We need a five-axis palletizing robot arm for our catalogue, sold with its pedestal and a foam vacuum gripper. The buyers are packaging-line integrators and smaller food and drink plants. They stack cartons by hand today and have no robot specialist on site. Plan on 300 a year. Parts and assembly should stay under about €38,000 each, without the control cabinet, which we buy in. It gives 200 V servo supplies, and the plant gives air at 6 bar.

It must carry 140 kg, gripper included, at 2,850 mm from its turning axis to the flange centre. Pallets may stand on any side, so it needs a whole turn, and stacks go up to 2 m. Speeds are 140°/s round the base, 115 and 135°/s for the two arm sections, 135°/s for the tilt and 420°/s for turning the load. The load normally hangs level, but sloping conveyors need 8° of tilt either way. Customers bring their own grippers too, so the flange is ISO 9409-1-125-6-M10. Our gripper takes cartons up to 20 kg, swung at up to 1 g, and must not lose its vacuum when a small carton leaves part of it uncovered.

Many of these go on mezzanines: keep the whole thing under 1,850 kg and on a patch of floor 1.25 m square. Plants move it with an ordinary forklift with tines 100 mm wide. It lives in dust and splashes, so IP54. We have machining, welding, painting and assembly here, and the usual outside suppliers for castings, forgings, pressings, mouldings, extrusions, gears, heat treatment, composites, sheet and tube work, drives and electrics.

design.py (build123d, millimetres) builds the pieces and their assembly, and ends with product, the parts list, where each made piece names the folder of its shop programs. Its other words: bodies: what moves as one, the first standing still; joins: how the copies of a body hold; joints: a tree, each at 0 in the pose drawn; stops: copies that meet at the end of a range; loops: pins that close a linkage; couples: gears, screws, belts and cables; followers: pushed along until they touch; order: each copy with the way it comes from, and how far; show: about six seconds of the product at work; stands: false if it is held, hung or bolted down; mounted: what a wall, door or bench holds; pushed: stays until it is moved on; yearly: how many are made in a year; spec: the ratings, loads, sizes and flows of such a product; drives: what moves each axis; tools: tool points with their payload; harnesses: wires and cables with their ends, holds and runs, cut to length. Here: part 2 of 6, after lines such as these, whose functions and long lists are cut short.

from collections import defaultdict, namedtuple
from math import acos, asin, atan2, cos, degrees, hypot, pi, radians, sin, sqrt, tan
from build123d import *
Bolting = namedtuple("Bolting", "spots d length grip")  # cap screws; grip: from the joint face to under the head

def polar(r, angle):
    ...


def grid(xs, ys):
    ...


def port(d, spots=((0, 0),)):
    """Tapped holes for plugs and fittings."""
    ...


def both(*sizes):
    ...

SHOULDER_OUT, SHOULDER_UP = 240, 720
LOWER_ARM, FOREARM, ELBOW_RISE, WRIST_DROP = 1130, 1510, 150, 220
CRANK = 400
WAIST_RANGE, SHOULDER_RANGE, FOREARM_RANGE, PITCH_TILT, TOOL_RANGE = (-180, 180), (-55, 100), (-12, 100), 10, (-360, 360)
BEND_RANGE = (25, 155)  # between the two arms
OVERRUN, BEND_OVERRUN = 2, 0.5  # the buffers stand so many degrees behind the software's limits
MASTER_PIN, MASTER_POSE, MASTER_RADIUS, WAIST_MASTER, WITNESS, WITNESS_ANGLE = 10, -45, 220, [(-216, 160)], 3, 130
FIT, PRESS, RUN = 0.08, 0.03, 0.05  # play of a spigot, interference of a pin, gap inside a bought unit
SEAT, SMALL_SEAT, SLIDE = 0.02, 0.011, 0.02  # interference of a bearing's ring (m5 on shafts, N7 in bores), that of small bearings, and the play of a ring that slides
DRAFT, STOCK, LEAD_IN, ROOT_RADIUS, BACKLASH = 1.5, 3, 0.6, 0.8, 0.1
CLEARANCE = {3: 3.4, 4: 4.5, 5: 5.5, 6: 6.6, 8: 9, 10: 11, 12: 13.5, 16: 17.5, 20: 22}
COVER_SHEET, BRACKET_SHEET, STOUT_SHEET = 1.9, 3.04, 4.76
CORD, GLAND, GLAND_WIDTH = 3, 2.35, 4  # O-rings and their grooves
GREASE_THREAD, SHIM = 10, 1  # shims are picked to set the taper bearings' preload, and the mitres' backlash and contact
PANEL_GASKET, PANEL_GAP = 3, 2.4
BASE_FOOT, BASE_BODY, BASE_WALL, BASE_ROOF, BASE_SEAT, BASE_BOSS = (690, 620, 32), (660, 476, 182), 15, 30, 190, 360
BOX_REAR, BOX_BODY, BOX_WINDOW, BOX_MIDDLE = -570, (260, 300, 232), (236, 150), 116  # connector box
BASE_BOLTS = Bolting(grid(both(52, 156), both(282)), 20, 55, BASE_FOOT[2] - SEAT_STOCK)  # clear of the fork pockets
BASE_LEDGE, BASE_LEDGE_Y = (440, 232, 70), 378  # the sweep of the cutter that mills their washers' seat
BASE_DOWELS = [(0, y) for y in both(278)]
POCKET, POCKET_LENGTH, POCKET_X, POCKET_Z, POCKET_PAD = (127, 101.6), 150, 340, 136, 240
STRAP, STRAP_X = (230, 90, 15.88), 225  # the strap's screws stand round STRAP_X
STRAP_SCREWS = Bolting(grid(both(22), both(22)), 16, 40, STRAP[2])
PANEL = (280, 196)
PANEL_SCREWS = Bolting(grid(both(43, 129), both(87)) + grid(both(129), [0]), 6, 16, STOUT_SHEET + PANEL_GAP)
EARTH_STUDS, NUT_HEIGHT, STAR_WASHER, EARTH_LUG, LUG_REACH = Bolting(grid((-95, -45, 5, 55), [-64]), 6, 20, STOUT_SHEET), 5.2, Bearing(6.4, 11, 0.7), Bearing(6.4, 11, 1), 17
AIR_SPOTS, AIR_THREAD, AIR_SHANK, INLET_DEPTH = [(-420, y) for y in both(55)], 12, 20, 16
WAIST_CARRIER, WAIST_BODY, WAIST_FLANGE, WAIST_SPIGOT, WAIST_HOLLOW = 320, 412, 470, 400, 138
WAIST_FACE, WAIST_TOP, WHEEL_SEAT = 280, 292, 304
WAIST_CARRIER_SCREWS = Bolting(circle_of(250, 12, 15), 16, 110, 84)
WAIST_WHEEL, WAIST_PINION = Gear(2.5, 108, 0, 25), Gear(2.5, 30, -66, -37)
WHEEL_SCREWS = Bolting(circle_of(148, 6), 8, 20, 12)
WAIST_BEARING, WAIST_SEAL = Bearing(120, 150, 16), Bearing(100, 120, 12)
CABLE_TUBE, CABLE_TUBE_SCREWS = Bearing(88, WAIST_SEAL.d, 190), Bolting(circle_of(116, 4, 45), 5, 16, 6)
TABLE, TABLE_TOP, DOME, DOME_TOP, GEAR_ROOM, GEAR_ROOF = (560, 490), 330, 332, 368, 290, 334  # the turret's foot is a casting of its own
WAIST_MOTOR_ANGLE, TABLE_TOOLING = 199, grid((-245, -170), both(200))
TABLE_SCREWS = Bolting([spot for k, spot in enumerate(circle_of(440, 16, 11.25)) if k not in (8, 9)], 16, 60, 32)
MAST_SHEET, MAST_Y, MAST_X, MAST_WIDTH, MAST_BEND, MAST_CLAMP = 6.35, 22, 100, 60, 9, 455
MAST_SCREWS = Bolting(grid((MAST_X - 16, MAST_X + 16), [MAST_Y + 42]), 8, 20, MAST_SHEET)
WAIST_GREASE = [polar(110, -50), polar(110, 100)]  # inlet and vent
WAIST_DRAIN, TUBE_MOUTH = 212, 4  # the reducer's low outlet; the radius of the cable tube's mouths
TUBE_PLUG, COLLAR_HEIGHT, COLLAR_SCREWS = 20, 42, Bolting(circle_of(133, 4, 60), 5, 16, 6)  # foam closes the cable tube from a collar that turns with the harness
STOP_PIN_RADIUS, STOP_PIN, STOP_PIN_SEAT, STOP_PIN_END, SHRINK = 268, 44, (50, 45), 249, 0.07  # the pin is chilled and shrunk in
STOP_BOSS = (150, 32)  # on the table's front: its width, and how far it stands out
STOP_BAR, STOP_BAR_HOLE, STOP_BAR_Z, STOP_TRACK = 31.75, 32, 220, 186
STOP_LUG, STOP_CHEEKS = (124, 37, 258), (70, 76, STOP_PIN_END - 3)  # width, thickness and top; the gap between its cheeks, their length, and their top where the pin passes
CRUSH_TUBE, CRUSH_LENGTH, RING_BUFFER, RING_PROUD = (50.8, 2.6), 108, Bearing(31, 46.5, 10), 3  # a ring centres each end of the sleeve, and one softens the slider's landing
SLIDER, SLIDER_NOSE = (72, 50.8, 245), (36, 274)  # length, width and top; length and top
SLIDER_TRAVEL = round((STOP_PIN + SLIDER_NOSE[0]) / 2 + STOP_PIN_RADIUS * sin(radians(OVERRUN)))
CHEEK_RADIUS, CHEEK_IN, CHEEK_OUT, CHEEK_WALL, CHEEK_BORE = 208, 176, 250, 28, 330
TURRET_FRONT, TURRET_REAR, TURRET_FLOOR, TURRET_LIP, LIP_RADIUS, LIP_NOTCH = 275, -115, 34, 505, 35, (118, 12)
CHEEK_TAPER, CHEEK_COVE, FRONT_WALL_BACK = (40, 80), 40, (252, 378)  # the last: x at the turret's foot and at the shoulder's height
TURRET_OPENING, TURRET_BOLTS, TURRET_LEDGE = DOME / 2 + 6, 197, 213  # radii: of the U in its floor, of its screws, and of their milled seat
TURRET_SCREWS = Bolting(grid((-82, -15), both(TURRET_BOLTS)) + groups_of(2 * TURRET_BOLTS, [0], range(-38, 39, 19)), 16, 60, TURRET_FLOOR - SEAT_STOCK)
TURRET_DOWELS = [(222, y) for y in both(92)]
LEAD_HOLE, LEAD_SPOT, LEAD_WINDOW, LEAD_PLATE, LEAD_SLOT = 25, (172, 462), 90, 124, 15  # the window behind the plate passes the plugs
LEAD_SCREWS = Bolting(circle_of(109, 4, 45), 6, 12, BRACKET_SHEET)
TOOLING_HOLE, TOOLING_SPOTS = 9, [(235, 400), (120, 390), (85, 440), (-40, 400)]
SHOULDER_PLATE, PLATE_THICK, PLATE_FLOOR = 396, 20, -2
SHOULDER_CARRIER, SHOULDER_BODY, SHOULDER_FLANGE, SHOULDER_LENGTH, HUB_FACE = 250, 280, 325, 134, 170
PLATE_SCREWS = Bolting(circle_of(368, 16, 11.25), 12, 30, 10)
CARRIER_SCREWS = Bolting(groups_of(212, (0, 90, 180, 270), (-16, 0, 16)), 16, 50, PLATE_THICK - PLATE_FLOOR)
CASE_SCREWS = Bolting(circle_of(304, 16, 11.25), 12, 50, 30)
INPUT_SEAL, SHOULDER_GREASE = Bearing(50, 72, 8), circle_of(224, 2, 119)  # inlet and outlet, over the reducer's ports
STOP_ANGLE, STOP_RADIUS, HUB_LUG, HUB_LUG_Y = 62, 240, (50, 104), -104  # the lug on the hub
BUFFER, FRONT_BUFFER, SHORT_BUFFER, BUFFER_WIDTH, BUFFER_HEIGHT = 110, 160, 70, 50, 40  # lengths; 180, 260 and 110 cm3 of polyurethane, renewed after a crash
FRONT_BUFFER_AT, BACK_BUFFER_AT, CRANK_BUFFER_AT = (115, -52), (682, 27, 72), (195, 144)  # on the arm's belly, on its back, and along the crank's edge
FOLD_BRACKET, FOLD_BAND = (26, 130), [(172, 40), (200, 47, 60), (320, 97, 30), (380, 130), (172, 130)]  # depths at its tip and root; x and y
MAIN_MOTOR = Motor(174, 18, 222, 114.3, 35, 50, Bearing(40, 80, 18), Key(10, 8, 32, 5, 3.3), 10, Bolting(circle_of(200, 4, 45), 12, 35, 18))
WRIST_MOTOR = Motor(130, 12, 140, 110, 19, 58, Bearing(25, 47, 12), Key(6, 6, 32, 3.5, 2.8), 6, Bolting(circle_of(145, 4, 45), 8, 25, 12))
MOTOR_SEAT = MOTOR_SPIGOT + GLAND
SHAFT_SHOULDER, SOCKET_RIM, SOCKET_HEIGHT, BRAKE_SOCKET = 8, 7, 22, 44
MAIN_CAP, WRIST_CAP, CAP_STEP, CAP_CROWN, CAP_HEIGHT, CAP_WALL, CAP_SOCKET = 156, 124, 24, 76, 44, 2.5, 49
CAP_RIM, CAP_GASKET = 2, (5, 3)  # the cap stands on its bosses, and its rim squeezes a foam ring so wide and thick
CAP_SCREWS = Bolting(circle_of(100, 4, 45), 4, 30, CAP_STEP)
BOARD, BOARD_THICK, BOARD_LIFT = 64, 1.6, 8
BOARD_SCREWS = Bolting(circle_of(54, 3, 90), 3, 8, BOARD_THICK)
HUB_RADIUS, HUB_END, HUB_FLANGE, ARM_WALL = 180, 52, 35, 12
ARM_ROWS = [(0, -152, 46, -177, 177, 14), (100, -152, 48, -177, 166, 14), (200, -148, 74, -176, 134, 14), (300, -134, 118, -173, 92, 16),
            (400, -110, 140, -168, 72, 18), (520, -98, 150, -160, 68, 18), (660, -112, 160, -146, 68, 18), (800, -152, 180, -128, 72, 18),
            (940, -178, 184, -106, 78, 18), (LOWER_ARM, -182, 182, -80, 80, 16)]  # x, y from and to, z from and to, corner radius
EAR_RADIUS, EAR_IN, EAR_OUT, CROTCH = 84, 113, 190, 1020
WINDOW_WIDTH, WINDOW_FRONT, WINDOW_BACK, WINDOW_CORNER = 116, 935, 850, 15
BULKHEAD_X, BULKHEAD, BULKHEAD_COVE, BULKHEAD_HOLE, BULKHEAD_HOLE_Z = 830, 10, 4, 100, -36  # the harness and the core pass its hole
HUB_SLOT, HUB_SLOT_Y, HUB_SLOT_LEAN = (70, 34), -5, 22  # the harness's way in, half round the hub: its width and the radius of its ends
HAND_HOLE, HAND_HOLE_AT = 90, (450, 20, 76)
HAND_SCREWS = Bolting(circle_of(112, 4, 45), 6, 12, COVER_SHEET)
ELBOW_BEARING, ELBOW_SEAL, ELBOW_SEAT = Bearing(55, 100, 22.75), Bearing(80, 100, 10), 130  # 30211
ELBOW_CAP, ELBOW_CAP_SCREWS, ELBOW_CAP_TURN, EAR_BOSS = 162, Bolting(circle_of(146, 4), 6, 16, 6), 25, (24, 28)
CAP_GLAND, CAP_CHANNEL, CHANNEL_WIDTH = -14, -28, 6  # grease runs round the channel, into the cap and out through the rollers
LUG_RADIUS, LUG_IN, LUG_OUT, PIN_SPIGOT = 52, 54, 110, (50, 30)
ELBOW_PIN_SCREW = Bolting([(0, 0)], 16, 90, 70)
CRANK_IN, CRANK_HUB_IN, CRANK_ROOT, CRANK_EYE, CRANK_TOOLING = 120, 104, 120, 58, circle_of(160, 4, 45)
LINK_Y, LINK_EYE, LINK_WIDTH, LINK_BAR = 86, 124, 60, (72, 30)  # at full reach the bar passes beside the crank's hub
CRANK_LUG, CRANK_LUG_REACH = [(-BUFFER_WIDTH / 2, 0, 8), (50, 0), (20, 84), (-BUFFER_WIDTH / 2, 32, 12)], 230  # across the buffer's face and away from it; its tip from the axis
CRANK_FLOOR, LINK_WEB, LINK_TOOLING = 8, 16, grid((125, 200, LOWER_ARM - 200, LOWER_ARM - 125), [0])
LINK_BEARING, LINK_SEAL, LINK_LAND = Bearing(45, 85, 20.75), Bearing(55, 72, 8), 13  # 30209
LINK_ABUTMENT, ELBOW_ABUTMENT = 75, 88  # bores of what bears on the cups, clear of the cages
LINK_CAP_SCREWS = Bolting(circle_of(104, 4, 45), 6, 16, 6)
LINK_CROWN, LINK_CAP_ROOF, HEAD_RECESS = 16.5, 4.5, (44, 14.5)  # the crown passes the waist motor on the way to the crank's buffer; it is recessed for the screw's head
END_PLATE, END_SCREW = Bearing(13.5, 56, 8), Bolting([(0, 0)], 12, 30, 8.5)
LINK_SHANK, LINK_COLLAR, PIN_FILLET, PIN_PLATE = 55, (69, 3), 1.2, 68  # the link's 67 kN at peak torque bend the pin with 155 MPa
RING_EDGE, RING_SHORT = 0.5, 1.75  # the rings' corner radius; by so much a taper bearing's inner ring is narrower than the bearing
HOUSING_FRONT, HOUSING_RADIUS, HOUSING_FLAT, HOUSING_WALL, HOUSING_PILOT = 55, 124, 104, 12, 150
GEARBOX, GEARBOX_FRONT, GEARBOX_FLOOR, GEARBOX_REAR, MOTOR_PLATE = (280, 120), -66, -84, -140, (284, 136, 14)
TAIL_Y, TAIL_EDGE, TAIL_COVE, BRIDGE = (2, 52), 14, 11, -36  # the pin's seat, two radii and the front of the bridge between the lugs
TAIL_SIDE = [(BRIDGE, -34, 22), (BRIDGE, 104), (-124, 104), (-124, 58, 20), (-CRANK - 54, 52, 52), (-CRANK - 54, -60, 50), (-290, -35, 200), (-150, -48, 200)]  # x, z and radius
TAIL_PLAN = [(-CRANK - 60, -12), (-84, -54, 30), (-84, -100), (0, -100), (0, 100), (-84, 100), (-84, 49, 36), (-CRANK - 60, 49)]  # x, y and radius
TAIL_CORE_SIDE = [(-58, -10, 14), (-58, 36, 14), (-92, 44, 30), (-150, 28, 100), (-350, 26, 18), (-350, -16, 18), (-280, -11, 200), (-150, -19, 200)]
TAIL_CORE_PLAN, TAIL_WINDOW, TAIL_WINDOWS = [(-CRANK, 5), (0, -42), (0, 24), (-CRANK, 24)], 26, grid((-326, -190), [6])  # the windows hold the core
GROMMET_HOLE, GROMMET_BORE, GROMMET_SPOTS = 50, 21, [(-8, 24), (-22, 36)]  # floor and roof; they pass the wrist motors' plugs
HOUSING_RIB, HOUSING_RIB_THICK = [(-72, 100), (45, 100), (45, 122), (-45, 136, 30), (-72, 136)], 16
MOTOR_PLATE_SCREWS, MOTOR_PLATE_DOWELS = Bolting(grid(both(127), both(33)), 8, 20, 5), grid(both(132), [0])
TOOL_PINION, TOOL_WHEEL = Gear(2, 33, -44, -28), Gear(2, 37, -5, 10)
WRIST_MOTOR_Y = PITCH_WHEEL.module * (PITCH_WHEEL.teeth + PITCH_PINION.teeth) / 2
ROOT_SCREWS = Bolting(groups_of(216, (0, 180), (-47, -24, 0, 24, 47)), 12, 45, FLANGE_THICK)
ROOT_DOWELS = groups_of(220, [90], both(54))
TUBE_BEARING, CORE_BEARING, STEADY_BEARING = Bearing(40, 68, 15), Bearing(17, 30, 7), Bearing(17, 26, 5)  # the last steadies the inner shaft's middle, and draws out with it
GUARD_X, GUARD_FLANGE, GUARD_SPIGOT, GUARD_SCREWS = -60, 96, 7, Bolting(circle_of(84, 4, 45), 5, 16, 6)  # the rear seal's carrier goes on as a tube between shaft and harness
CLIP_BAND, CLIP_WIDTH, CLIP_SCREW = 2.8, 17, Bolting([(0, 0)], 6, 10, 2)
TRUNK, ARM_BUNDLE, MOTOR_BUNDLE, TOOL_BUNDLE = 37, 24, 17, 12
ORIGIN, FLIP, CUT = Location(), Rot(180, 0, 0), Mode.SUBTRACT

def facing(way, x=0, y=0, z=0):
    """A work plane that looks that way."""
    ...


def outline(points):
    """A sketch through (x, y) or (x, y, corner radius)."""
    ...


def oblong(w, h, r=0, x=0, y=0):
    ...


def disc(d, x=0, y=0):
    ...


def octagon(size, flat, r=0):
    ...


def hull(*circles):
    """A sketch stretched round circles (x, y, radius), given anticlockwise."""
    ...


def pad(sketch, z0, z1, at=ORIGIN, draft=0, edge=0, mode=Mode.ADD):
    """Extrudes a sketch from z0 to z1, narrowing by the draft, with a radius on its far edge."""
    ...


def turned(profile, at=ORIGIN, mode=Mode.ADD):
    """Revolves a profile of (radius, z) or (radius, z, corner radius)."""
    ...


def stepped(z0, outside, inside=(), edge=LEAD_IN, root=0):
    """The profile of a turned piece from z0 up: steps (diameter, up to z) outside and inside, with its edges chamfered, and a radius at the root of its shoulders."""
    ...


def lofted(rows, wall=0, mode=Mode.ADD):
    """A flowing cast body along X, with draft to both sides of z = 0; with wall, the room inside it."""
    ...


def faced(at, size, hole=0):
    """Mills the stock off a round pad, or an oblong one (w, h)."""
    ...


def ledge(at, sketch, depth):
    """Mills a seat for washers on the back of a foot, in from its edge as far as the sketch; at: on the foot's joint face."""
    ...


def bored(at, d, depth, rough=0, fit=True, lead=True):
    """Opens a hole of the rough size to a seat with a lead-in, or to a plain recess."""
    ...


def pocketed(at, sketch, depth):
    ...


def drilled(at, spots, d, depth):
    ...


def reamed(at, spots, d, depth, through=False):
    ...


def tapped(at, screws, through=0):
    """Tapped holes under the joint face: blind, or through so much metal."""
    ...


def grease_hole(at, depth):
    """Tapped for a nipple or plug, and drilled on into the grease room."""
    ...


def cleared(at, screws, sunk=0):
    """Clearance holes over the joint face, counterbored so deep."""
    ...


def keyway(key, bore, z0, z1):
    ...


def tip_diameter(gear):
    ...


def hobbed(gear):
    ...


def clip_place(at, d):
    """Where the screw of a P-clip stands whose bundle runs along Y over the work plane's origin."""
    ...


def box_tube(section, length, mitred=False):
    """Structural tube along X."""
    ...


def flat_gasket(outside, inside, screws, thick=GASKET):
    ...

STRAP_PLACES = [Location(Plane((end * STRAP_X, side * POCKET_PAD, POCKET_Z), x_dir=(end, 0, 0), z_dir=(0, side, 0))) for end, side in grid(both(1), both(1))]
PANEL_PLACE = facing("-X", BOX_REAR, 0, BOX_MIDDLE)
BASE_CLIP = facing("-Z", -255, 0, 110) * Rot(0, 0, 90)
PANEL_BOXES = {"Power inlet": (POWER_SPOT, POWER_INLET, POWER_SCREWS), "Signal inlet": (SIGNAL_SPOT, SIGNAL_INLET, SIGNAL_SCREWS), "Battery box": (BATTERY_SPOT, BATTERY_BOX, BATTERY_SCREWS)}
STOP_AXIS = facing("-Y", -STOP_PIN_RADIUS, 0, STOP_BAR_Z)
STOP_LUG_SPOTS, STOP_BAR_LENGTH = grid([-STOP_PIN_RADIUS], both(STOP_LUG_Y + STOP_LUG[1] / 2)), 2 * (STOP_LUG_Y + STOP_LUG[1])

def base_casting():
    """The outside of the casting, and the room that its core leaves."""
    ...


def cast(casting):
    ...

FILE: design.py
def make_base():
    seat = Pos(0, 0, BASE_SEAT)
    with BuildPart() as base:
        cast(base_casting())
        faced(facing("-Z", (BOX_REAR + BASE_FOOT[0] / 2) / 2), (BASE_FOOT[0] / 2 - BOX_REAR + 4, BASE_FOOT[1] + 4))
        reamed(facing("-Z"), BASE_DOWELS, 12, 16)
        faced(seat * Pos(0, 0, 5), BASE_BOSS + 2)
        bored(seat * Pos(0, 0, 5), WAIST_CARRIER, 5)
        bored(seat, CABLE_TUBE.od, BASE_SEAT - BASE_BODY[2] + BASE_ROOF + 1)
        tapped(seat, WAIST_CARRIER_SCREWS, through=BASE_SEAT - BASE_BODY[2] + BASE_ROOF)
        tapped(seat, CABLE_TUBE_SCREWS)
        faced(Pos(-STOP_PIN_RADIUS, 0, STOP_TRACK), (round(SLIDER[1]) + 8, SLIDER[0] + 2 * SLIDER_TRAVEL + 20))
        for end in (STOP_AXIS, STOP_AXIS * FLIP):
            drilled(end * Pos(0, 0, STOP_BAR_LENGTH / 2), [(0, 0)], STOP_BAR_HOLE, STOP_LUG[1] + 1)
        tapped(Pos(0, 0, STOP_LUG[2]), port(6, STOP_LUG_SPOTS), through=STOP_LUG[2] - STOP_BAR_Z - 14)
        reamed(Pos(0, 0, STOP_CHEEKS[2]), WAIST_MASTER, MASTER_PIN, 14)
        for y in both(BASE_LEDGE_Y):
            ledge(facing("-Z", y=y), oblong(*BASE_LEDGE), BASE_BOLTS.grip)
        cleared(ORIGIN, BASE_BOLTS)
        for place in STRAP_PLACES:
            tapped(place, STRAP_SCREWS)
        faced(PANEL_PLACE, (PANEL[0] + 4, PANEL[1] + 4))
        tapped(PANEL_PLACE, PANEL_SCREWS)
        tapped(Pos(0, 0, BOX_BODY[2]), port(AIR_THREAD, AIR_SPOTS), through=BASE_WALL)
        tapped(clip_place(BASE_CLIP, TRUNK), CLIP_SCREW)
    return base.part


def make_stop_bar():
    return plain_turned(stepped(-STOP_BAR_LENGTH / 2, [(STOP_BAR, STOP_BAR_LENGTH / 2)], edge=0))


def make_crush_sleeve():
    return round_tube(CRUSH_TUBE, CRUSH_LENGTH)


def make_stop_slider():
    """It runs along X, and its foot on the base's track keeps it upright."""
    half, foot, back, nose, tip = SLIDER[0] / 2, STOP_TRACK + 1.2 - STOP_BAR_Z, SLIDER[2] - STOP_BAR_Z, SLIDER_NOSE[0] / 2, SLIDER_NOSE[1] - STOP_BAR_Z
    side = [(half, foot, 3), (half, back, 3), (nose, back, 4), (nose, tip, 3)]
    with BuildPart() as slider:
        pad(outline(side + [(-x, y, r) for x, y, r in side[::-1]]), *both(SLIDER[1] / 2))
        drilled(facing("+X", half), [(0, 0)], STOP_BAR_HOLE, SLIDER[0] + 1)
    return slider.part


STOP_PIN_PROFILE = stepped(STOP_PIN_END, [(STOP_PIN, WAIST_FACE - 3), (STOP_PIN_SEAT[0] + 6, WAIST_FACE), (STOP_PIN_SEAT[0] + SHRINK, WAIST_FACE + STOP_PIN_SEAT[1] - 1)], edge=1, root=ROOT_RADIUS)


def make_stop_pin():
    return plain_turned(STOP_PIN_PROFILE)


def make_fork_pocket():
    return box_tube(POCKET, POCKET_LENGTH)


def make_pocket_strap():
    with BuildPart() as strap:
        pad(oblong(*STRAP[:2], 8, x=POCKET_X + POCKET_LENGTH / 2 - STRAP_X - STRAP[0] / 2 - 8), 0, STRAP[2])
        cleared(ORIGIN, STRAP_SCREWS)
    return strap.part


def make_connector_plate():
    with BuildPart() as plate:
        pad(oblong(*PANEL, 8), 0, STOUT_SHEET)
        cleared(ORIGIN, PANEL_SCREWS)
        cleared(ORIGIN, EARTH_STUDS)
        for spot, size, screws in PANEL_BOXES.values():
            pad(oblong(size[0] + 1, size[1] + 1, 2, *spot), 0, STOUT_SHEET, mode=CUT)
            tapped(Pos(*spot, STOUT_SHEET), screws, through=STOUT_SHEET)
    return plate.part


def make_panel_gasket():
    return flat_gasket(oblong(*PANEL, 8), oblong(*BOX_WINDOW, 15), PANEL_SCREWS, PANEL_GASKET)


def make_tube_plug():
    """Its slit opens to go round the harness."""
    with BuildPart() as plug:
        pad(disc(CABLE_TUBE.d), 0, TUBE_PLUG)
        pad(disc(TRUNK - 1), 0, TUBE_PLUG, mode=CUT)
        pad(oblong(CABLE_TUBE.d, 0.8, x=CABLE_TUBE.d / 2), 0, TUBE_PLUG, mode=CUT)
    return plug.part


COLLAR_PROFILE = stepped(0, [(144, COLLAR_SCREWS.grip), (116, COLLAR_HEIGHT)], [(CABLE_TUBE.od + 6, 16), (CABLE_TUBE.d - 6, COLLAR_HEIGHT - TUBE_PLUG - 1), (CABLE_TUBE.d, COLLAR_HEIGHT)], edge=1)


def make_plug_collar():
    return screwed_cap(COLLAR_PROFILE, COLLAR_SCREWS)


TUBE_FOOT = BASE_BODY[2] - BASE_ROOF - BASE_SEAT - 2  # it lines the bore in the base's roof
CABLE_TUBE_PROFILE = [*stepped(TUBE_FOOT, [(CABLE_TUBE.od - FIT, 0), (130, CABLE_TUBE_SCREWS.grip), (CABLE_TUBE.od, CABLE_TUBE.w)], edge=1)[:-2],
                      *[(CABLE_TUBE.d / 2, z, TUBE_MOUTH) for z in (CABLE_TUBE.w, TUBE_FOOT)]]


def make_cable_tube():
    with BuildPart() as tube:
        turned(CABLE_TUBE_PROFILE)
        cleared(FLIP * Pos(0, 0, -CABLE_TUBE_SCREWS.grip), CABLE_TUBE_SCREWS)
    return tube.part


WAIST_WHEEL_PROFILE = stepped(0, [(tip_diameter(WAIST_WHEEL), WAIST_WHEEL.z1)], [(WAIST_BEARING.d, WHEEL_SCREWS.grip), (236, WAIST_WHEEL.z1)], root=ROOT_RADIUS)


def make_waist_wheel():
    with BuildPart() as wheel:
        turned(WAIST_WHEEL_PROFILE)
        hobbed(WAIST_WHEEL)
        cleared(ORIGIN, WHEEL_SCREWS)
    return wheel.part


def keyed_gear(profile, gear, key, bore):
    with BuildPart() as wheel:
        turned(profile)
        hobbed(gear)
        keyway(key, bore, min(z for _, z, *_ in profile), max(z for _, z, *_ in profile))
    return wheel.part


WAIST_PINION_PROFILE = stepped(WAIST_PINION.z0, [(tip_diameter(WAIST_PINION), WAIST_PINION.z1), (56, -SHAFT_SHOULDER)],
                               [(48, -MAIN_MOTOR.shaft_length - 0.5), (MAIN_MOTOR.shaft, -SHAFT_SHOULDER)], root=ROOT_RADIUS)


def make_waist_pinion():
    return keyed_gear(WAIST_PINION_PROFILE, WAIST_PINION, MAIN_MOTOR.key, MAIN_MOTOR.shaft)


WAIST_MOTOR_SEAT = Rot(0, 0, WAIST_MOTOR_ANGLE) * Pos(WAIST_WHEEL.module * (WAIST_WHEEL.teeth + WAIST_PINION.teeth) / 2, 0, DOME_TOP) * Rot(0, 0, 180)


def waist_table_casting():
    with BuildPart() as outside:
        pad(oblong(*TABLE, 70), WAIST_FACE - STOCK, TABLE_TOP + STOCK, draft=DRAFT)
        pad(oblong(2 * STOP_BOSS[1], STOP_BOSS[0], 20, x=TABLE[0] / 2), WAIST_FACE - STOCK, TABLE_TOP + STOCK, draft=DRAFT)
        pad(disc(DOME), TABLE_TOP, DOME_TOP + STOCK, draft=DRAFT)
        pad(octagon(MAIN_MOTOR.size + 8, 150, 10), TABLE_TOP - DOME_TOP, STOCK, WAIST_MOTOR_SEAT, draft=DRAFT)
        pad(octagon(MAIN_MOTOR.size + 30, 150, 20), WAIST_FACE - STOCK - DOME_TOP, TABLE_TOP + STOCK - DOME_TOP, WAIST_MOTOR_SEAT, draft=DRAFT)
    with BuildPart() as room:
        pad(disc(GEAR_ROOM + 4), WAIST_FACE, GEAR_ROOF, draft=2, edge=4)
        pad(disc(WAIST_CARRIER + 14), WAIST_FACE - 20, WAIST_TOP + 4, draft=2, edge=3)
        pad(disc(WAIST_SEAL.od - 2 * STOCK), GEAR_ROOF - 1, DOME_TOP + 15)
        turned([(0, WAIST_PINION.z0 - 3), (74, WAIST_PINION.z0 - 3, 6), (74, -20, 6), (MAIN_MOTOR.spigot / 2 - 12, -20), (MAIN_MOTOR.spigot / 2 - 12, 15), (0, 15)], WAIST_MOTOR_SEAT)
    return outside.part, room.part


def turret_footprint(grow=0):
    """The U on which the turret stands, round the table's dome."""
    r, w, front = TURRET_OPENING - grow, TABLE[1] / 2 + 15 + grow, TABLE[0] / 2 + STOP_BOSS[1] + 5
    return outline([(TURRET_REAR - 25 - grow, -w, 12), (front, -w, 12), (front, w, 12), (TURRET_REAR - 25 - grow, w, 12),
                    (TURRET_REAR - 25 - grow, r, 12), (r, r, r - 1), (r, -r, r - 1), (TURRET_REAR - 25 - grow, -r, 12)])


def make_waist_table():
    top = Pos(0, 0, DOME_TOP)
    with BuildPart() as table:
        cast(waist_table_casting())
        faced(facing("-Z", 10, 0, WAIST_FACE), (TABLE[0] + STOP_BOSS[1] + 16, TABLE[1] + 4))
        bored(facing("-Z", STOP_PIN_RADIUS, 0, WAIST_FACE), *STOP_PIN_SEAT)
        bored(facing("-Z", z=WAIST_FACE), WAIST_SPIGOT, 9, WAIST_CARRIER)
        bored(facing("-Z", z=GEAR_ROOF), WAIST_BEARING.od - SEAT, WAIST_BEARING.w, 108)
        faced(top * Pos(-55, 0), (DOME + 120, DOME + 10))
        pocketed(Pos(0, 0, TABLE_TOP + STOCK), turret_footprint(3), STOCK)
        bored(top, WAIST_SEAL.od, DOME_TOP - GEAR_ROOF - WAIST_BEARING.w + 1, 108)
        bored(WAIST_MOTOR_SEAT, MAIN_MOTOR.spigot, MOTOR_SEAT, 84)
        tapped(WAIST_MOTOR_SEAT, MAIN_MOTOR.screws)
        cleared(Pos(0, 0, WAIST_FACE), TABLE_SCREWS, sunk=TABLE_TOP + STOCK - WAIST_FACE - TABLE_SCREWS.grip)
        tapped(Pos(0, 0, TABLE_TOP), TURRET_SCREWS)
        reamed(Pos(0, 0, TABLE_TOP), TURRET_DOWELS, 12, 15)
        tapped(top, MAST_SCREWS)
        tapped(top, COLLAR_SCREWS)
        reamed(Pos(0, 0, TABLE_TOP + STOCK), WAIST_MASTER, MASTER_PIN, TABLE_TOP + STOCK - WAIST_FACE, through=True)
        drilled(Pos(0, 0, TABLE_TOP + STOCK), TABLE_TOOLING, TOOLING_HOLE, TABLE_TOP - WAIST_FACE + 2 * STOCK + 1)
        tapped(top, port(GREASE_THREAD, WAIST_GREASE), through=DOME_TOP - GEAR_ROOF)
    return table.part


MAST_CLIPS = {TRUNK: facing("-Y", 0, MAST_Y, MAST_CLAMP), ARM_BUNDLE: facing("-Y", 62, MAST_Y, 560) * Rot(0, 0, -45), MOTOR_BUNDLE: facing("+Y", 92, MAST_Y + MAST_SHEET, 518) * Rot(0, 0, 125)}


def angle_section(foot, height, sheet, bend):
    """An L with its heel at the origin."""
    return outline([(0, 0, bend + sheet), (foot, 0), (foot, sheet), (sheet, sheet, bend), (sheet, height), (0, height)])


def make_harness_mast():
    x0, x1 = MAST_X - MAST_WIDTH / 2, MAST_X + MAST_WIDTH / 2
    with BuildPart() as mast:
        pad(angle_section(60, 30, MAST_SHEET, MAST_BEND), x0, x1, facing("+X", 0, MAST_Y, DOME_TOP))
        pad(outline([(x0, DOME_TOP + 30), (x1, DOME_TOP + 30), (x1, 470, 20), (92, 560, 10), (56, 584, 10), (-14, 474, 10), (-14, 436, 10), (x0, 436, 10)]),
            -MAST_SHEET, 0, facing("-Y", y=MAST_Y))
        cleared(Pos(0, 0, DOME_TOP), MAST_SCREWS)
        for d, place in MAST_CLIPS.items():
            tapped(clip_place(place, d), CLIP_SCREW, through=MAST_SHEET)
    return mast.part


# ================================================================ Turret and shoulder
SHOULDER_AXIS = Pos(SHOULDER_OUT, 0, SHOULDER_UP)
CHEEK_FACES = [SHOULDER_AXIS * facing("-Y", y=-CHEEK_OUT), SHOULDER_AXIS * facing("+Y", y=CHEEK_OUT) * Rot(0, 0, 180)]
SIDE_WALLS = CHEEK_OUT - 4
LEAD_SEATS = [facing(side, LEAD_SPOT[0], y, LEAD_SPOT[1]) for side, y in zip(("-Y", "+Y"), both(SIDE_WALLS))]
MASTER_SPOT = polar(MASTER_RADIUS, 90 - MASTER_POSE + STOP_ANGLE)


def crank_buffer(side):
    """The seat of a buffer that touches the crank's upper (1) or lower (-1) edge."""
    lean = asin((CRANK_ROOT - CRANK_EYE) / CRANK)
    out, along = Vector(-sin(lean), 0, side * cos(lean)), Vector(-cos(lean), 0, -side * sin(lean))
    return Location(Plane(out * (CRANK_ROOT + BUFFER_HEIGHT) + along * CRANK_BUFFER_AT[0] + (0, CRANK_BUFFER_AT[1], 0), x_dir=along, z_dir=-out))


def buffer_screws(length):
    return Bolting(grid(both(length / 2 - 22), [0]), 8, 20, 6)


REAR_SEAT = SHOULDER_AXIS * Rot(0, SHOULDER_RANGE[0] - OVERRUN - STOP_ANGLE, 0) * facing("+X", -HUB_LUG[0] / 2 - BUFFER_HEIGHT, HUB_LUG_Y, STOP_RADIUS - BUFFER_WIDTH / 2)
FRONT_SEAT = SHOULDER_AXIS * Rot(0, SHOULDER_RANGE[1] + OVERRUN - 90, 0) * Pos(*FRONT_BUFFER_AT, ARM_ROWS[0][3] - BUFFER_HEIGHT) * Rot(0, 0, 90)
CRANK_SEAT = SHOULDER_AXIS * Rot(0, FOREARM_RANGE[0] - OVERRUN, 0) * crank_buffer(-1)
LUG_SEAT = CRANK_SEAT * facing("-X", -BUFFER / 2 - 4, CRANK_BUFFER_AT[1] - (CRANK_HUB_IN + HUB_FACE) / 2, -BUFFER_WIDTH / 2)  # on the front of the same bracket
TURRET_BUFFERS = [(REAR_SEAT, BUFFER), (FRONT_SEAT, FRONT_BUFFER), (CRANK_SEAT, BUFFER), (LUG_SEAT, SHORT_BUFFER)]


def turret_outline(grow):
    return hull((SHOULDER_OUT, SHOULDER_UP, CHEEK_RADIUS + grow), (TURRET_REAR + 50, TABLE_TOP - 20, 50 + grow), (TURRET_FRONT - 65, TABLE_TOP - 20, 50 + grow))


def turret_opening(r):
    return outline([(-r, -r), (r, -r, r - 1), (r, r, r - 1), (-r, r)])


def solid_cheek():
    """The plan of what fills the lower arm's cheek."""
    start, end, front = *CHEEK_TAPER, SHOULDER_OUT + CHEEK_RADIUS
    return outline([(0, -CHEEK_OUT), (front, -CHEEK_OUT), (front, -CHEEK_IN), (end, -CHEEK_IN, CHEEK_COVE), (start, CHEEK_WALL - SIDE_WALLS, CHEEK_COVE), (0, CHEEK_WALL - SIDE_WALLS)])

def turret_casting():
    floor = TABLE_TOP + TURRET_FLOOR
    with BuildPart() as outside:
        for end in both(SIDE_WALLS):
            pad(turret_outline(SIDE_WALLS * tan(radians(DRAFT))), 0, end, facing("-Y"), draft=DRAFT, edge=7)
        for face in CHEEK_FACES:
            pad(disc(SHOULDER_PLATE + 4), -6, STOCK, face, draft=DRAFT)
        split(bisect_by=Plane.XY.offset(TABLE_TOP - STOCK))
    with BuildPart() as room:
        pad(turret_outline(-CHEEK_WALL), *both(CHEEK_OUT), facing("-Y"))
        pad(oblong(320, 500, x=0, y=floor + 250), *both(CHEEK_OUT), facing("-Y"))
        pad(disc(2 * CHEEK_RADIUS - 8), *both(CHEEK_OUT), SHOULDER_AXIS * facing("-Y"), mode=CUT)
        pad(solid_cheek(), TABLE_TOP, SHOULDER_UP, mode=CUT)
        pad(disc(2 * TURRET_LEDGE + 6), floor, floor + CHEEK_COVE + 6, edge=CHEEK_COVE)  # room over the screws' seat
        pad(outline([*grid(FRONT_WALL_BACK, [TABLE_TOP]), (FRONT_WALL_BACK[1], SHOULDER_UP)]), *both(CHEEK_OUT), facing("-Y"), mode=CUT)
        pad(oblong(2 * (SIDE_WALLS - CHEEK_WALL), 600, 6, y=floor + 300), -160, 500, facing("+X"), mode=Mode.INTERSECT)
        pad(oblong(2 * CHEEK_IN, 470, LIP_RADIUS, y=TURRET_LIP + 235), -160, 470, facing("+X"))
        pad(oblong(LIP_NOTCH[0], 100, 11, CHEEK_IN - LIP_NOTCH[0] / 2, TURRET_LIP - LIP_NOTCH[1] + 50), LUG_SEAT.position.X, 470, facing("+X"))  # the crank's lug swings through the notch
        pad(disc(CHEEK_BORE + 6), *both(CHEEK_OUT - 14), SHOULDER_AXIS * facing("-Y"))
        pad(disc(CHEEK_BORE - 2 * STOCK), *both(CHEEK_OUT + 10), SHOULDER_AXIS * facing("-Y"))
        pad(disc(LEAD_WINDOW, *LEAD_SPOT), *both(CHEEK_OUT + 10), facing("-Y"))
        pad(turret_opening(TURRET_OPENING), TABLE_TOP - 10, floor + 10)
        pad(oblong(FRONT_BUFFER + 10, BUFFER_WIDTH + 10, 6), 0, 2 * BUFFER_HEIGHT, FRONT_SEAT)
        pad(oblong(FRONT_BUFFER + 20, BUFFER_WIDTH + 20, 6, y=-6), -36, 0, FRONT_SEAT, mode=CUT)  # the buffers' ledge and brackets
        pad(oblong(BUFFER + 80, BUFFER_WIDTH + 8, 6, x=-36), -60, 0, REAR_SEAT, mode=CUT)
        pad(oblong(BUFFER + 8, BUFFER_WIDTH + 70, 6, y=-31), -45, 0, CRANK_SEAT, mode=CUT)
        pad(oblong(SHORT_BUFFER + 4, BUFFER_WIDTH + 2, 4, y=-1), -30, 0, LUG_SEAT, mode=CUT)
    return outside.part, room.part


def make_turret():
    with BuildPart() as turret:
        cast(turret_casting())
        faced(facing("-Z", (TURRET_FRONT + TURRET_REAR) / 2, 0, TABLE_TOP), (TURRET_FRONT - TURRET_REAR + 24, 2 * CHEEK_OUT))
        reamed(facing("-Z", z=TABLE_TOP), TURRET_DOWELS, 12, 16)
        ledge(facing("-Z", z=TABLE_TOP), turret_opening(TURRET_LEDGE), TURRET_SCREWS.grip)
        cleared(Pos(0, 0, TABLE_TOP), TURRET_SCREWS)
        for face, lead, side in zip(CHEEK_FACES, LEAD_SEATS, both(1)):
            faced(face, SHOULDER_PLATE + 6, CHEEK_BORE - 10)
            bored(face, CHEEK_BORE, 15, CHEEK_BORE - 2 * STOCK)
            tapped(face, PLATE_SCREWS)
            wall = facing("+Y" if side > 0 else "-Y", y=side * SIDE_WALLS)
            tapped(lead, LEAD_SCREWS)
            reamed(wall, [(SHOULDER_OUT + MASTER_SPOT[0], -side * (SHOULDER_UP + MASTER_SPOT[1]))], MASTER_PIN, CHEEK_WALL + STOCK, through=True)
            drilled(wall, [(x, -side * z) for x, z in TOOLING_SPOTS], TOOLING_HOLE, SIDE_WALLS - CHEEK_IN + 1)
        for seat, length in TURRET_BUFFERS:
            tapped(seat, buffer_screws(length))
    return turret.part


def make_lead_plate():
    """Its slot goes over the leads once their plugs are through the turret's window."""
    with BuildPart() as plate:
        pad(disc(LEAD_PLATE), 0, BRACKET_SHEET)
        pad(disc(LEAD_HOLE), 0, BRACKET_SHEET, mode=CUT)
        pad(oblong(LEAD_PLATE, LEAD_SLOT, x=-LEAD_PLATE / 2), 0, BRACKET_SHEET, mode=CUT)
        cleared(ORIGIN, LEAD_SCREWS)
    return plate.part


SHOULDER_PLATE_PROFILE = stepped(-6, [(CHEEK_BORE - 2 * FIT, 0), (SHOULDER_PLATE, PLATE_THICK)],
                                 [(SHOULDER_CARRIER, PLATE_FLOOR), (INPUT_SEAL.od, PLATE_THICK - MOTOR_SEAT), (MAIN_MOTOR.spigot, PLATE_THICK)], edge=1)


def make_shoulder_plate():
    with BuildPart() as plate:
        turned(SHOULDER_PLATE_PROFILE)
        cleared(ORIGIN, PLATE_SCREWS, sunk=PLATE_THICK - PLATE_SCREWS.grip)
        cleared(Pos(0, 0, PLATE_FLOOR), CARRIER_SCREWS)
        tapped(Pos(0, 0, PLATE_THICK), MAIN_MOTOR.screws, through=PLATE_THICK - PLATE_FLOOR)
        tapped(Pos(0, 0, PLATE_THICK), port(GREASE_THREAD, SHOULDER_GREASE), through=PLATE_THICK - PLATE_FLOOR)
    return plate.part


def cap_profile(d, wall):
    return [(0, CAP_RIM), (d / 2 - wall, CAP_RIM), (d / 2 - 1 - wall, CAP_STEP - wall, 3.5 - wall), (CAP_CROWN / 2 - wall, CAP_STEP - wall, 1 + wall),
            (CAP_CROWN / 2 - 2 - wall, CAP_HEIGHT - wall, 6 - wall), (0, CAP_HEIGHT - wall)]


def encoder_cap(d):
    with BuildPart() as cap:
        turned(cap_profile(d, 0))
        turned(cap_profile(d, CAP_WALL), mode=CUT)
        for spot in CAP_SCREWS.spots:
            pad(disc(9.6, *spot), CAP_STEP - 1, 0, draft=1)
            pad(disc(CLEARANCE[CAP_SCREWS.d] + 0.7, *spot), 0, CAP_STEP, draft=0.8, mode=CUT)
        pad(disc(12.2, 0, -CAP_SOCKET), CAP_STEP - CAP_WALL, CAP_STEP, mode=CUT)
    return cap.part


def make_main_cap():
    return encoder_cap(MAIN_CAP)


def make_wrist_cap():
    return encoder_cap(WRIST_CAP)


def cap_gasket(d):
    return ring(d - 2 * CAP_GASKET[0], d, CAP_GASKET[1])


def make_main_gasket():
    return cap_gasket(MAIN_CAP)


def make_wrist_gasket():
    return cap_gasket(WRIST_CAP)


def make_encoder_board():
    with BuildPart() as board:
        pad(disc(BOARD), 0, BOARD_THICK)
        drilled(Pos(0, 0, BOARD_THICK), BOARD_SCREWS.spots, 3.2, BOARD_THICK)
    return board.part


# ================================================================ Lower arm, crank and rear link
EAR_FACES = [facing("-Y", LOWER_ARM, -EAR_OUT) * Rot(0, 0, -ELBOW_CAP_TURN), facing("+Y", LOWER_ARM, EAR_OUT) * Rot(0, 0, ELBOW_CAP_TURN)]
ARM_CLIPS = [Pos(HAND_HOLE_AT[0], 0, -112) * Rot(0, 0, 90), Pos(880, 0, -72) * Rot(0, 0, 90)]
EAR_PORTS = [[Pos(LOWER_ARM, side * y, EAR_RADIUS) for y in (EAR_OUT + CAP_CHANNEL, ELBOW_SEAT)] for side in both(1)]  # grease inlet and outlet
# The stops between the two arms: the crank meets the first as they fold, the elbow housing's tail the second as they stretch
FOLD_SEAT, BACK_SEAT = Rot(0, BEND_RANGE[1] + BEND_OVERRUN, 0) * crank_buffer(1), Pos(BACK_BUFFER_AT)


def fork_gap(grow=0):
    return outline([(CROTCH - grow, -EAR_IN - grow, 60 + grow), (LOWER_ARM + 100, -EAR_IN - grow), (LOWER_ARM + 100, EAR_IN + grow), (CROTCH - grow, EAR_IN + grow, 60 + grow)])


def lower_arm_casting():
    across = facing("+Y")
    with BuildPart() as outside:
        lofted(ARM_ROWS)
        turned([(0, -HUB_FACE - STOCK), (HUB_RADIUS, -HUB_FACE - STOCK), (HUB_RADIUS, HUB_END, 8), (0, HUB_END + 16)], across)
        pad(disc(2 * EAR_RADIUS, LOWER_ARM), *both(EAR_OUT + STOCK), across)
        for face in EAR_FACES:
            pad(disc(EAR_BOSS[0], EAR_RADIUS - EAR_BOSS[0] / 4), -1, -EAR_BOSS[1], face, edge=5)
        pad(oblong(*HUB_LUG, 10, y=HUB_LUG_Y), HUB_RADIUS - 20, STOP_RADIUS, Rot(0, 90 - STOP_ANGLE, 0), edge=6)
        pad(disc(HAND_HOLE + 46), -18, 0, Pos(HAND_HOLE_AT), draft=5)
        for end in both(BUFFER / 2 + 2):
            pad(outline([(-96, 0), (-96, -FOLD_BRACKET[1]), (BUFFER_WIDTH / 2 - 1, -FOLD_BRACKET[0], 12), (BUFFER_WIDTH / 2 - 1, 0, 4)]), 0, end, FOLD_SEAT * facing("+X"), edge=3)
        pad(oblong(BUFFER + 12, BUFFER_WIDTH + 12, 8), -10, 0, BACK_SEAT, draft=5)
    with BuildPart() as slot:
        pad(oblong(2 * HUB_RADIUS, *HUB_SLOT, -HUB_RADIUS, HUB_SLOT_Y), *both(2 * HUB_RADIUS), Rot(0, HUB_SLOT_LEAN, 0))
        pad(disc(2 * (HUB_RADIUS + 25)), *both(HUB_FACE), across, mode=Mode.INTERSECT)
    with BuildPart() as room:
        lofted(ARM_ROWS, ARM_WALL)
        pad(oblong(BULKHEAD, 2 * EAR_OUT, x=BULKHEAD_X), *both(HUB_RADIUS), mode=CUT)
        pad(disc(BULKHEAD_HOLE), *both(BULKHEAD), facing("+X", BULKHEAD_X, 0, BULKHEAD_HOLE_Z))
        fillet(room.edges().filter_by_position(Axis.X, BULKHEAD_X - BULKHEAD, BULKHEAD_X + BULKHEAD).filter_by(Axis.X, reverse=True), BULKHEAD_COVE)
        pad(outline(FOLD_BAND), *both(HUB_RADIUS), mode=CUT)
        pad(fork_gap(ARM_WALL), -120, 120, mode=CUT)
        pad(disc(2 * EAR_RADIUS - 6, LOWER_ARM), *both(EAR_OUT), across, mode=CUT)
        pad(disc(2 * HUB_RADIUS - 8), -HUB_FACE, HUB_FLANGE - HUB_FACE, across, mode=CUT)
        pad(disc(2 * (HUB_RADIUS - ARM_WALL)), HUB_FLANGE - HUB_FACE, HUB_END - ARM_WALL, across, edge=6)
        pad(disc(SHOULDER_BODY - 2 * STOCK), -HUB_FACE - 20, 0, across)
        add(slot.part)
        pad(fork_gap(), -120, 100)
        for start, low in ((WINDOW_FRONT, -125), (WINDOW_BACK, 20)):
            pad(oblong(LOWER_ARM - start, WINDOW_WIDTH, WINDOW_CORNER, x=(LOWER_ARM + start) / 2), low, 95)
        pad(disc(ELBOW_BEARING.od - 2 * STOCK, LOWER_ARM), *both(EAR_OUT + 15), across)
        pad(disc(HAND_HOLE), -40, 15, Pos(HAND_HOLE_AT))
        pad(oblong(BUFFER, 2 * EAR_OUT, x=BACK_BUFFER_AT[0]), BACK_BUFFER_AT[2] - 26, BACK_BUFFER_AT[2], mode=CUT)  # the walls are thicker where buffers bear
        pad(oblong(BUFFER_WIDTH + 20, 2 * EAR_OUT, x=FRONT_BUFFER_AT[0]), -HUB_RADIUS, 2 * ARM_WALL + ARM_ROWS[0][3], mode=CUT)
        for place in ARM_CLIPS:
            pad(oblong(56, 26, 8, x=8), -50, 0, place, mode=CUT)
    return outside.part, room.part


def make_lower_arm():
    hub = facing("-Y", y=-HUB_FACE)
    with BuildPart() as arm:
        cast(lower_arm_casting())
        faced(hub, 2 * HUB_RADIUS + 2, SHOULDER_BODY - 10)
        bored(hub, SHOULDER_BODY, HUB_FLANGE + 1, SHOULDER_BODY - 2 * STOCK)
        tapped(hub, CASE_SCREWS)
        for face in EAR_FACES:
            faced(face, 2 * EAR_RADIUS + 2, ELBOW_BEARING.od - 10)
            bored(face, ELBOW_BEARING.od - SEAT, EAR_OUT - EAR_IN + 1, ELBOW_BEARING.od - 2 * STOCK)
            tapped(face, ELBOW_CAP_SCREWS)
        tapped(Pos(HAND_HOLE_AT), HAND_SCREWS, through=24)
        reamed(facing("-Y", y=HUB_LUG_Y - HUB_LUG[1] / 2), [polar(MASTER_RADIUS, STOP_ANGLE)], MASTER_PIN, 14)
        for place in sum(EAR_PORTS, []):
            grease_hole(place, EAR_RADIUS - ELBOW_BEARING.od / 2 + 2)
        for seat in (FOLD_SEAT, BACK_SEAT):
            tapped(seat, buffer_screws(BUFFER))
        for place in ARM_CLIPS:
            tapped(clip_place(place, ARM_BUNDLE), CLIP_SCREW)
    return arm.part


def make_hand_hole_cover():
    with BuildPart() as cover:
        pad(disc(HAND_HOLE + 40), 0, COVER_SHEET)
        cleared(ORIGIN, HAND_SCREWS)
    return cover.part


LUG_FACE = (SHOULDER_AXIS * Rot(0, FOREARM_RANGE[1] + OVERRUN, 0)).inverse() * LUG_SEAT * facing("+X", -LUG_SEAT.position.Y, 0, BUFFER_HEIGHT)


def crank_casting():
    across, top = facing("+Y"), HUB_FACE + STOCK
    with BuildPart() as outside:
        pad(disc(2 * HUB_RADIUS), top, CRANK_HUB_IN, across, draft=DRAFT, edge=10)
        pad(hull((0, 0, CRANK_ROOT), (-CRANK, 0, CRANK_EYE)), top, CRANK_IN + 4, across, draft=DRAFT, edge=6)
        pad(outline(CRANK_LUG), top, CRANK_HUB_IN, LUG_FACE, draft=DRAFT, edge=4)
        pad(disc(90, -CRANK), CRANK_IN + 6, CRANK_IN - STOCK, across, draft=5)
        pad(hull((-245, 0, 52), (-CRANK + 90, 0, 40)), CRANK_IN, HUB_FACE - 20, across, draft=5, edge=8, mode=CUT)
    with BuildPart() as room:
        pad(disc(SHOULDER_BODY - 2 * STOCK), top + 10, CRANK_HUB_IN + CRANK_FLOOR, across, draft=1, edge=3)
    return outside.part, room.part


def link_pin_seat(face):
    """Its mouth is relieved for the pin's fillet."""
    bored(face, LINK_SHANK + 3, 1, fit=False)
    bored(face * Pos(0, 0, -1), LINK_SHANK, HUB_FACE - CRANK_IN - 1)


def make_crank():
    hub = facing("+Y", y=HUB_FACE)
    with BuildPart() as crank:
        cast(crank_casting())
        faced(hub * Pos((CRANK_LUG_REACH - CRANK - CRANK_EYE) / 2, 0), (CRANK_LUG_REACH + CRANK + CRANK_EYE + 4, 2 * HUB_RADIUS + 4))
        bored(hub, SHOULDER_BODY, HUB_FACE - CHEEK_OUT + SHOULDER_LENGTH + 2, SHOULDER_BODY - 12)
        tapped(hub, CASE_SCREWS)
        faced(facing("-Y", -CRANK, CRANK_IN), 92)
        link_pin_seat(facing("-Y", -CRANK, CRANK_IN))
        drilled(facing("-Y", y=CRANK_HUB_IN), CRANK_TOOLING, TOOLING_HOLE, CRANK_FLOOR + 1)
        reamed(hub, [(MASTER_SPOT[0], -MASTER_SPOT[1])], MASTER_PIN, 12)
    return crank.part


LINK_CAP_FACES = [facing("-Y", y=-LINK_WIDTH / 2), facing("+Y", LOWER_ARM, LINK_WIDTH / 2)]
LINK_PORTS = [Pos(0, 0, LINK_EYE / 2) * Pos((face * Pos(0, 0, LINK_LAND + LINK_BEARING.w - LINK_WIDTH)).position) for face in LINK_CAP_FACES]  # grease goes in between the cups


def rear_link_casting():
    across = facing("+Y")
    with BuildPart() as outside:
        for side in both(1):
            pad(oblong(LOWER_ARM, LINK_BAR[0], 12, x=LOWER_ARM / 2), 0, side * LINK_BAR[1] / 2, across, draft=3, edge=6)
            pad(hull((LOWER_ARM - 110, 0, 18), (110, 0, 18)), side * LINK_BAR[1] / 2, side * LINK_WEB / 2, across, draft=10, edge=4, mode=CUT)
            for x in (0, LOWER_ARM):
                pad(disc(LINK_EYE, x), 0, side * (LINK_WIDTH / 2 + STOCK), across, draft=DRAFT)
                pad(disc(LINK_SEAL.od - 2 * STOCK, x), side * (LINK_WIDTH / 2 + STOCK), 0, across, draft=3, mode=CUT)
    return outside.part, None


def make_rear_link():
    with BuildPart() as link:
        cast(rear_link_casting())
        for face in LINK_CAP_FACES:
            faced(face, LINK_EYE + 2, 60)
            faced(face * Pos(0, 0, -LINK_WIDTH) * FLIP, LINK_EYE + 2, 60)
            bored(face, LINK_BEARING.od - SEAT, LINK_WIDTH - LINK_LAND, 60)
            bored(face * Pos(0, 0, -LINK_WIDTH) * FLIP, LINK_SEAL.od, LINK_LAND + 1, 60)
            tapped(face, LINK_CAP_SCREWS)
        for place in LINK_PORTS:
            grease_hole(place, (LINK_EYE - LINK_BEARING.od) / 2 + 2)
        drilled(facing("+Y", y=LINK_WEB / 2), LINK_TOOLING, TOOLING_HOLE, LINK_WEB + 1)
    return link.part


LINK_GAP = CRANK_IN - LINK_Y - LINK_WIDTH / 2
LINK_SEAT = LINK_GAP + LINK_LAND  # from the crank's face to the first bearing
LINK_RINGS_END = LINK_SEAT + 2 * LINK_BEARING.w - RING_SHORT
LINK_PIN_ENDS = [facing("-Z", z=CRANK_IN - HUB_FACE + 0.5), Pos(0, 0, LINK_RINGS_END - 0.5)]
LINK_PIN_PROFILE = stepped(CRANK_IN - HUB_FACE + 0.5, [(LINK_SHANK + PRESS, 0), LINK_COLLAR, (LINK_SEAL.d, LINK_SEAT + RING_SHORT), (LINK_BEARING.d + SEAT, LINK_RINGS_END - 0.5)], root=PIN_FILLET)


def make_link_pin():
    with BuildPart() as pin:
        turned(LINK_PIN_PROFILE)
        for end in LINK_PIN_ENDS:
            tapped(end, END_SCREW)
    return pin.part


def plain_turned(profile):
    with BuildPart() as piece:
        turned(profile)
    return piece.part


END_PLATE_PROFILE, PIN_PLATE_PROFILE = (stepped(0, [(d, END_PLATE.w)], [(END_PLATE.d, END_PLATE.w)]) for d in (END_PLATE.od, PIN_PLATE))


def make_end_plate():
    return plain_turned(END_PLATE_PROFILE)


def make_pin_plate():
    return plain_turned(PIN_PLATE_PROFILE)


def screwed_cap(profile, screws, sunk=0):
    with BuildPart() as cap:
        turned(profile)
        cleared(ORIGIN, screws, sunk)
    return cap.part


LINK_CAP_PROFILE = stepped(LINK_LAND + 2 * LINK_BEARING.w + SHIM - LINK_WIDTH, [(LINK_BEARING.od - FIT, 0), (LINK_EYE - 4, LINK_CAP_SCREWS.grip), (84, LINK_CROWN)],
                           [(LINK_ABUTMENT, LINK_CROWN - LINK_CAP_ROOF), HEAD_RECESS, (0, LINK_CROWN)])
LINK_CAP_TOP, LINK_OUTLET = Pos(0, 0, LINK_CROWN), (30, 0)


def make_link_cap():
    with BuildPart() as cap:
        add(screwed_cap(LINK_CAP_PROFILE, LINK_CAP_SCREWS))
        tapped(LINK_CAP_TOP, port(6, [LINK_OUTLET]), through=5)
    return cap.part


PIN_FOOT = LUG_OUT - PIN_SPIGOT[1]
ELBOW_PIN_PROFILE = stepped(PIN_FOOT + 1, [(PIN_SPIGOT[0] - FIT / 2, LUG_OUT), (ELBOW_SEAL.d, ELBOW_SEAT - 2), (66, ELBOW_SEAT), (ELBOW_BEARING.d + SEAT, PIN_FOOT + ELBOW_PIN_SCREW.grip)],
                            [(CLEARANCE[ELBOW_PIN_SCREW.d], PIN_FOOT + ELBOW_PIN_SCREW.grip)])


def make_elbow_pin():
    return plain_turned(ELBOW_PIN_PROFILE)


ELBOW_CAP_PROFILE = stepped(ELBOW_SEAT + ELBOW_BEARING.w + SHIM - EAR_OUT,
                            [*[size for z, width in ((CAP_CHANNEL - CHANNEL_WIDTH / 2, CHANNEL_WIDTH), (CAP_GLAND, GLAND_WIDTH)) for size in ((ELBOW_BEARING.od - FIT, z), (ELBOW_BEARING.od - 2 * GLAND, z + width))],
                             (ELBOW_BEARING.od - FIT, 0), (ELBOW_CAP, ELBOW_CAP_SCREWS.grip + 4)],
                            [(ELBOW_ABUTMENT, -2), (0, ELBOW_CAP_SCREWS.grip + 4)], edge=1)


def make_elbow_cap():
    with BuildPart() as cap:
        add(screwed_cap(ELBOW_CAP_PROFILE, ELBOW_CAP_SCREWS, sunk=4))
        drilled(facing("+X", ELBOW_BEARING.od / 2 - GLAND, 0, CAP_CHANNEL), [(0, 0)], 4, 6)
    return cap.part


# ================================================================ Elbow housing and forearm
FOREARM_AXIS = Pos(0, 0, ELBOW_RISE)
GROMMET_SEATS = [facing("-Z", *GROMMET_SPOTS[0], ELBOW_RISE - HOUSING_FLAT), Pos(*GROMMET_SPOTS[1], ELBOW_RISE + HOUSING_FLAT)]
GEARBOX_PLUGS = [facing(side, GEARBOX_FLOOR - 20, y, ELBOW_RISE) for side, y in zip(("-Y", "+Y"), both(GEARBOX[0] / 2))]  # grease inlet and outlet
TAIL_FACE = facing("+Y", -CRANK, TAIL_Y[1])
ELBOW_CLIP = facing("+X", GROMMET_SPOTS[0][0] - ARM_BUNDLE / 2 - CLIP_BAND, GROMMET_SPOTS[0][1], 6) * Rot(0, 0, 180)  # it anchors the harness on the elbow's axis
GUARD_SEAT = FOREARM_AXIS * facing("+X", GUARD_X)
TAIL_FOOT = (Pos(LOWER_ARM, 0) * Rot(0, BEND_RANGE[0] - BEND_OVERRUN, 0)).inverse() * BACK_SEAT * facing("-Y", z=BUFFER_HEIGHT)  # it lands on the lower arm's buffer


def flatted(d, flat):
    """A round sketch with its top and bottom cut off."""
    return (disc(d) & oblong(2 * d, 2 * flat)).face()


def elbow_housing_casting():
    along, across = FOREARM_AXIS * facing("+X"), facing("-Y")
    with BuildPart() as tail:
        pad(outline(TAIL_SIDE), *both(LUG_OUT - 18), across)
        pad(outline(TAIL_PLAN), *both(ELBOW_RISE), mode=Mode.INTERSECT)
        fillet(tail.edges().filter_by(Axis.Y, reverse=True).filter_by_position(Axis.X, -2 * CRANK, GEARBOX_REAR), TAIL_EDGE)
        pad(oblong(*GEARBOX, 22), GEARBOX_REAR - 2, GEARBOX_FRONT, along, edge=10)
        fillet([edge for edge in tail.edges().filter_by(Plane.XY) if abs(edge.center().Z - ELBOW_RISE + GEARBOX[1] / 2) < RUN and GEARBOX_REAR < edge.center().X < GEARBOX_FLOOR - 1 and abs(edge.center().Y) < LUG_OUT], TAIL_COVE)
    with BuildPart() as outside:
        pad(flatted(2 * HOUSING_RADIUS, HOUSING_FLAT), HOUSING_FRONT + STOCK, GEARBOX_FRONT - 14, along, edge=10)
        add(tail.part)
        for side in both(1):
            pad(hull((0, 0, LUG_RADIUS), (-10, 95, LUG_RADIUS + 6)), side * LUG_IN, side * (LUG_OUT - 3), across, edge=4)
            pad(disc(90), side * (LUG_OUT - 5), side * (LUG_OUT + STOCK), across)
            pad(outline(HOUSING_RIB), *both(HOUSING_RIB_THICK / 2), FOREARM_AXIS * Rot(90 - 90 * side, 0, 0))
        pad(outline([(-45, 0, 5), (85, 0), (85, 80), (-45, 20, 10)]), *both((TAIL_Y[1] - TAIL_Y[0]) / 2 - 3), TAIL_FOOT)
        pad(oblong(46, 24, 6, x=8), -20, 0, ELBOW_CLIP, draft=5)
        pad(disc(80), -10, STOCK, TAIL_FACE)
    with BuildPart() as room:
        pad(outline(TAIL_CORE_SIDE), *both(LUG_IN), across)
        pad(outline(TAIL_CORE_PLAN), *both(ELBOW_RISE), mode=Mode.INTERSECT)
        fillet(room.edges().filter_by(Axis.Y, reverse=True), TAIL_COVE - 2)
        for spot in TAIL_WINDOWS:
            pad(disc(TAIL_WINDOW, *spot), -TAIL_EDGE, LUG_IN, across)
        pad(disc(LINK_SHANK - 2 * STOCK, -CRANK), *both(TAIL_Y[1] + 15), across)
        pad(flatted(2 * (HOUSING_RADIUS - HOUSING_WALL), HOUSING_FLAT - HOUSING_WALL), HOUSING_FRONT - 35, GEARBOX_FRONT, along, edge=6)
        pad(disc(GUARD_FLANGE + 2), GEARBOX_FRONT, GUARD_X + STOCK, along, mode=CUT)
        pad(disc(HOUSING_PILOT - 2 * STOCK), 0, HOUSING_FRONT + 20, along)
        pad(disc(TUBE_BEARING.od - 2 * STOCK), GEARBOX_FLOOR - 1, 0, along)
        pad(hull((WRIST_MOTOR_Y, 0, 41), (0, 1, 50), (-WRIST_MOTOR_Y, 0, 41), (0, -1, 50)), GEARBOX_REAR - 20, GEARBOX_FLOOR, along, edge=3)
        for seat in GROMMET_SEATS:
            pad(disc(GROMMET_HOLE), -HOUSING_WALL - 5, 10, seat)
    return outside.part, room.part


def make_elbow_housing():
    front, rear = FOREARM_AXIS * facing("+X", HOUSING_FRONT), FOREARM_AXIS * facing("-X", GEARBOX_REAR)
    with BuildPart() as housing:
        cast(elbow_housing_casting())
        faced(front, 2 * HOUSING_RADIUS + 2, HOUSING_PILOT - 10)
        bored(front, HOUSING_PILOT, 8, HOUSING_PILOT - 2 * STOCK)
        faced(GUARD_SEAT, GUARD_FLANGE + 4, TUBE_BEARING.od - 10)
        bored(GUARD_SEAT, TUBE_BEARING.od + SEAT, GUARD_X - GEARBOX_FLOOR + 1, TUBE_BEARING.od - 2 * STOCK)  # the bearing slides as the forearm warms
        tapped(GUARD_SEAT, GUARD_SCREWS)
        tapped(front, ROOT_SCREWS)
        reamed(front, ROOT_DOWELS, 10, 10)
        faced(rear, (GEARBOX[0] + 2, GEARBOX[1] + 2))
        tapped(rear, MOTOR_PLATE_SCREWS)
        reamed(rear, MOTOR_PLATE_DOWELS, 6, 10)
        for face in (facing("-Y", y=-LUG_OUT), facing("+Y", y=LUG_OUT)):
            faced(face, 92)
            bored(face, *PIN_SPIGOT)
            tapped(face * Pos(0, 0, -PIN_SPIGOT[1]), ELBOW_PIN_SCREW, through=PIN_FOOT - LUG_IN)
        for seat in GEARBOX_PLUGS:
            tapped(seat, port(GREASE_THREAD), through=31)
        faced(TAIL_FACE, 82)
        bored(facing("-Y", -CRANK, TAIL_Y[0] - 26), PIN_PLATE + 2, 26, fit=False)
        link_pin_seat(TAIL_FACE)
        tapped(clip_place(ELBOW_CLIP, ARM_BUNDLE), CLIP_SCREW)
    return housing.part


WRIST_MOTOR_SEATS = [Pos(x, 0, MOTOR_PLATE[2]) * Rot(0, 0, 180) for x in both(WRIST_MOTOR_Y)]  # pitch, tool

def make_motor_plate():
    with BuildPart() as plate:
        pad(oblong(*MOTOR_PLATE[:2], 16), 0, MOTOR_PLATE[2])
        for seat in WRIST_MOTOR_SEATS:
            bored(seat, WRIST_MOTOR.spigot, MOTOR_SEAT)
            bored(seat, tip_diameter(TOOL_PINION) + 6, MOTOR_PLATE[2], fit=False)
            tapped(seat, WRIST_MOTOR.screws, through=MOTOR_PLATE[2])
        cleared(ORIGIN, MOTOR_PLATE_SCREWS, sunk=MOTOR_PLATE[2] - MOTOR_PLATE_SCREWS.grip)
        reamed(Pos(0, 0, MOTOR_PLATE[2]), MOTOR_PLATE_DOWELS, 6, MOTOR_PLATE[2], through=True)
    return plate.part


PINION_END = -WRIST_MOTOR.shaft_length - 0.5
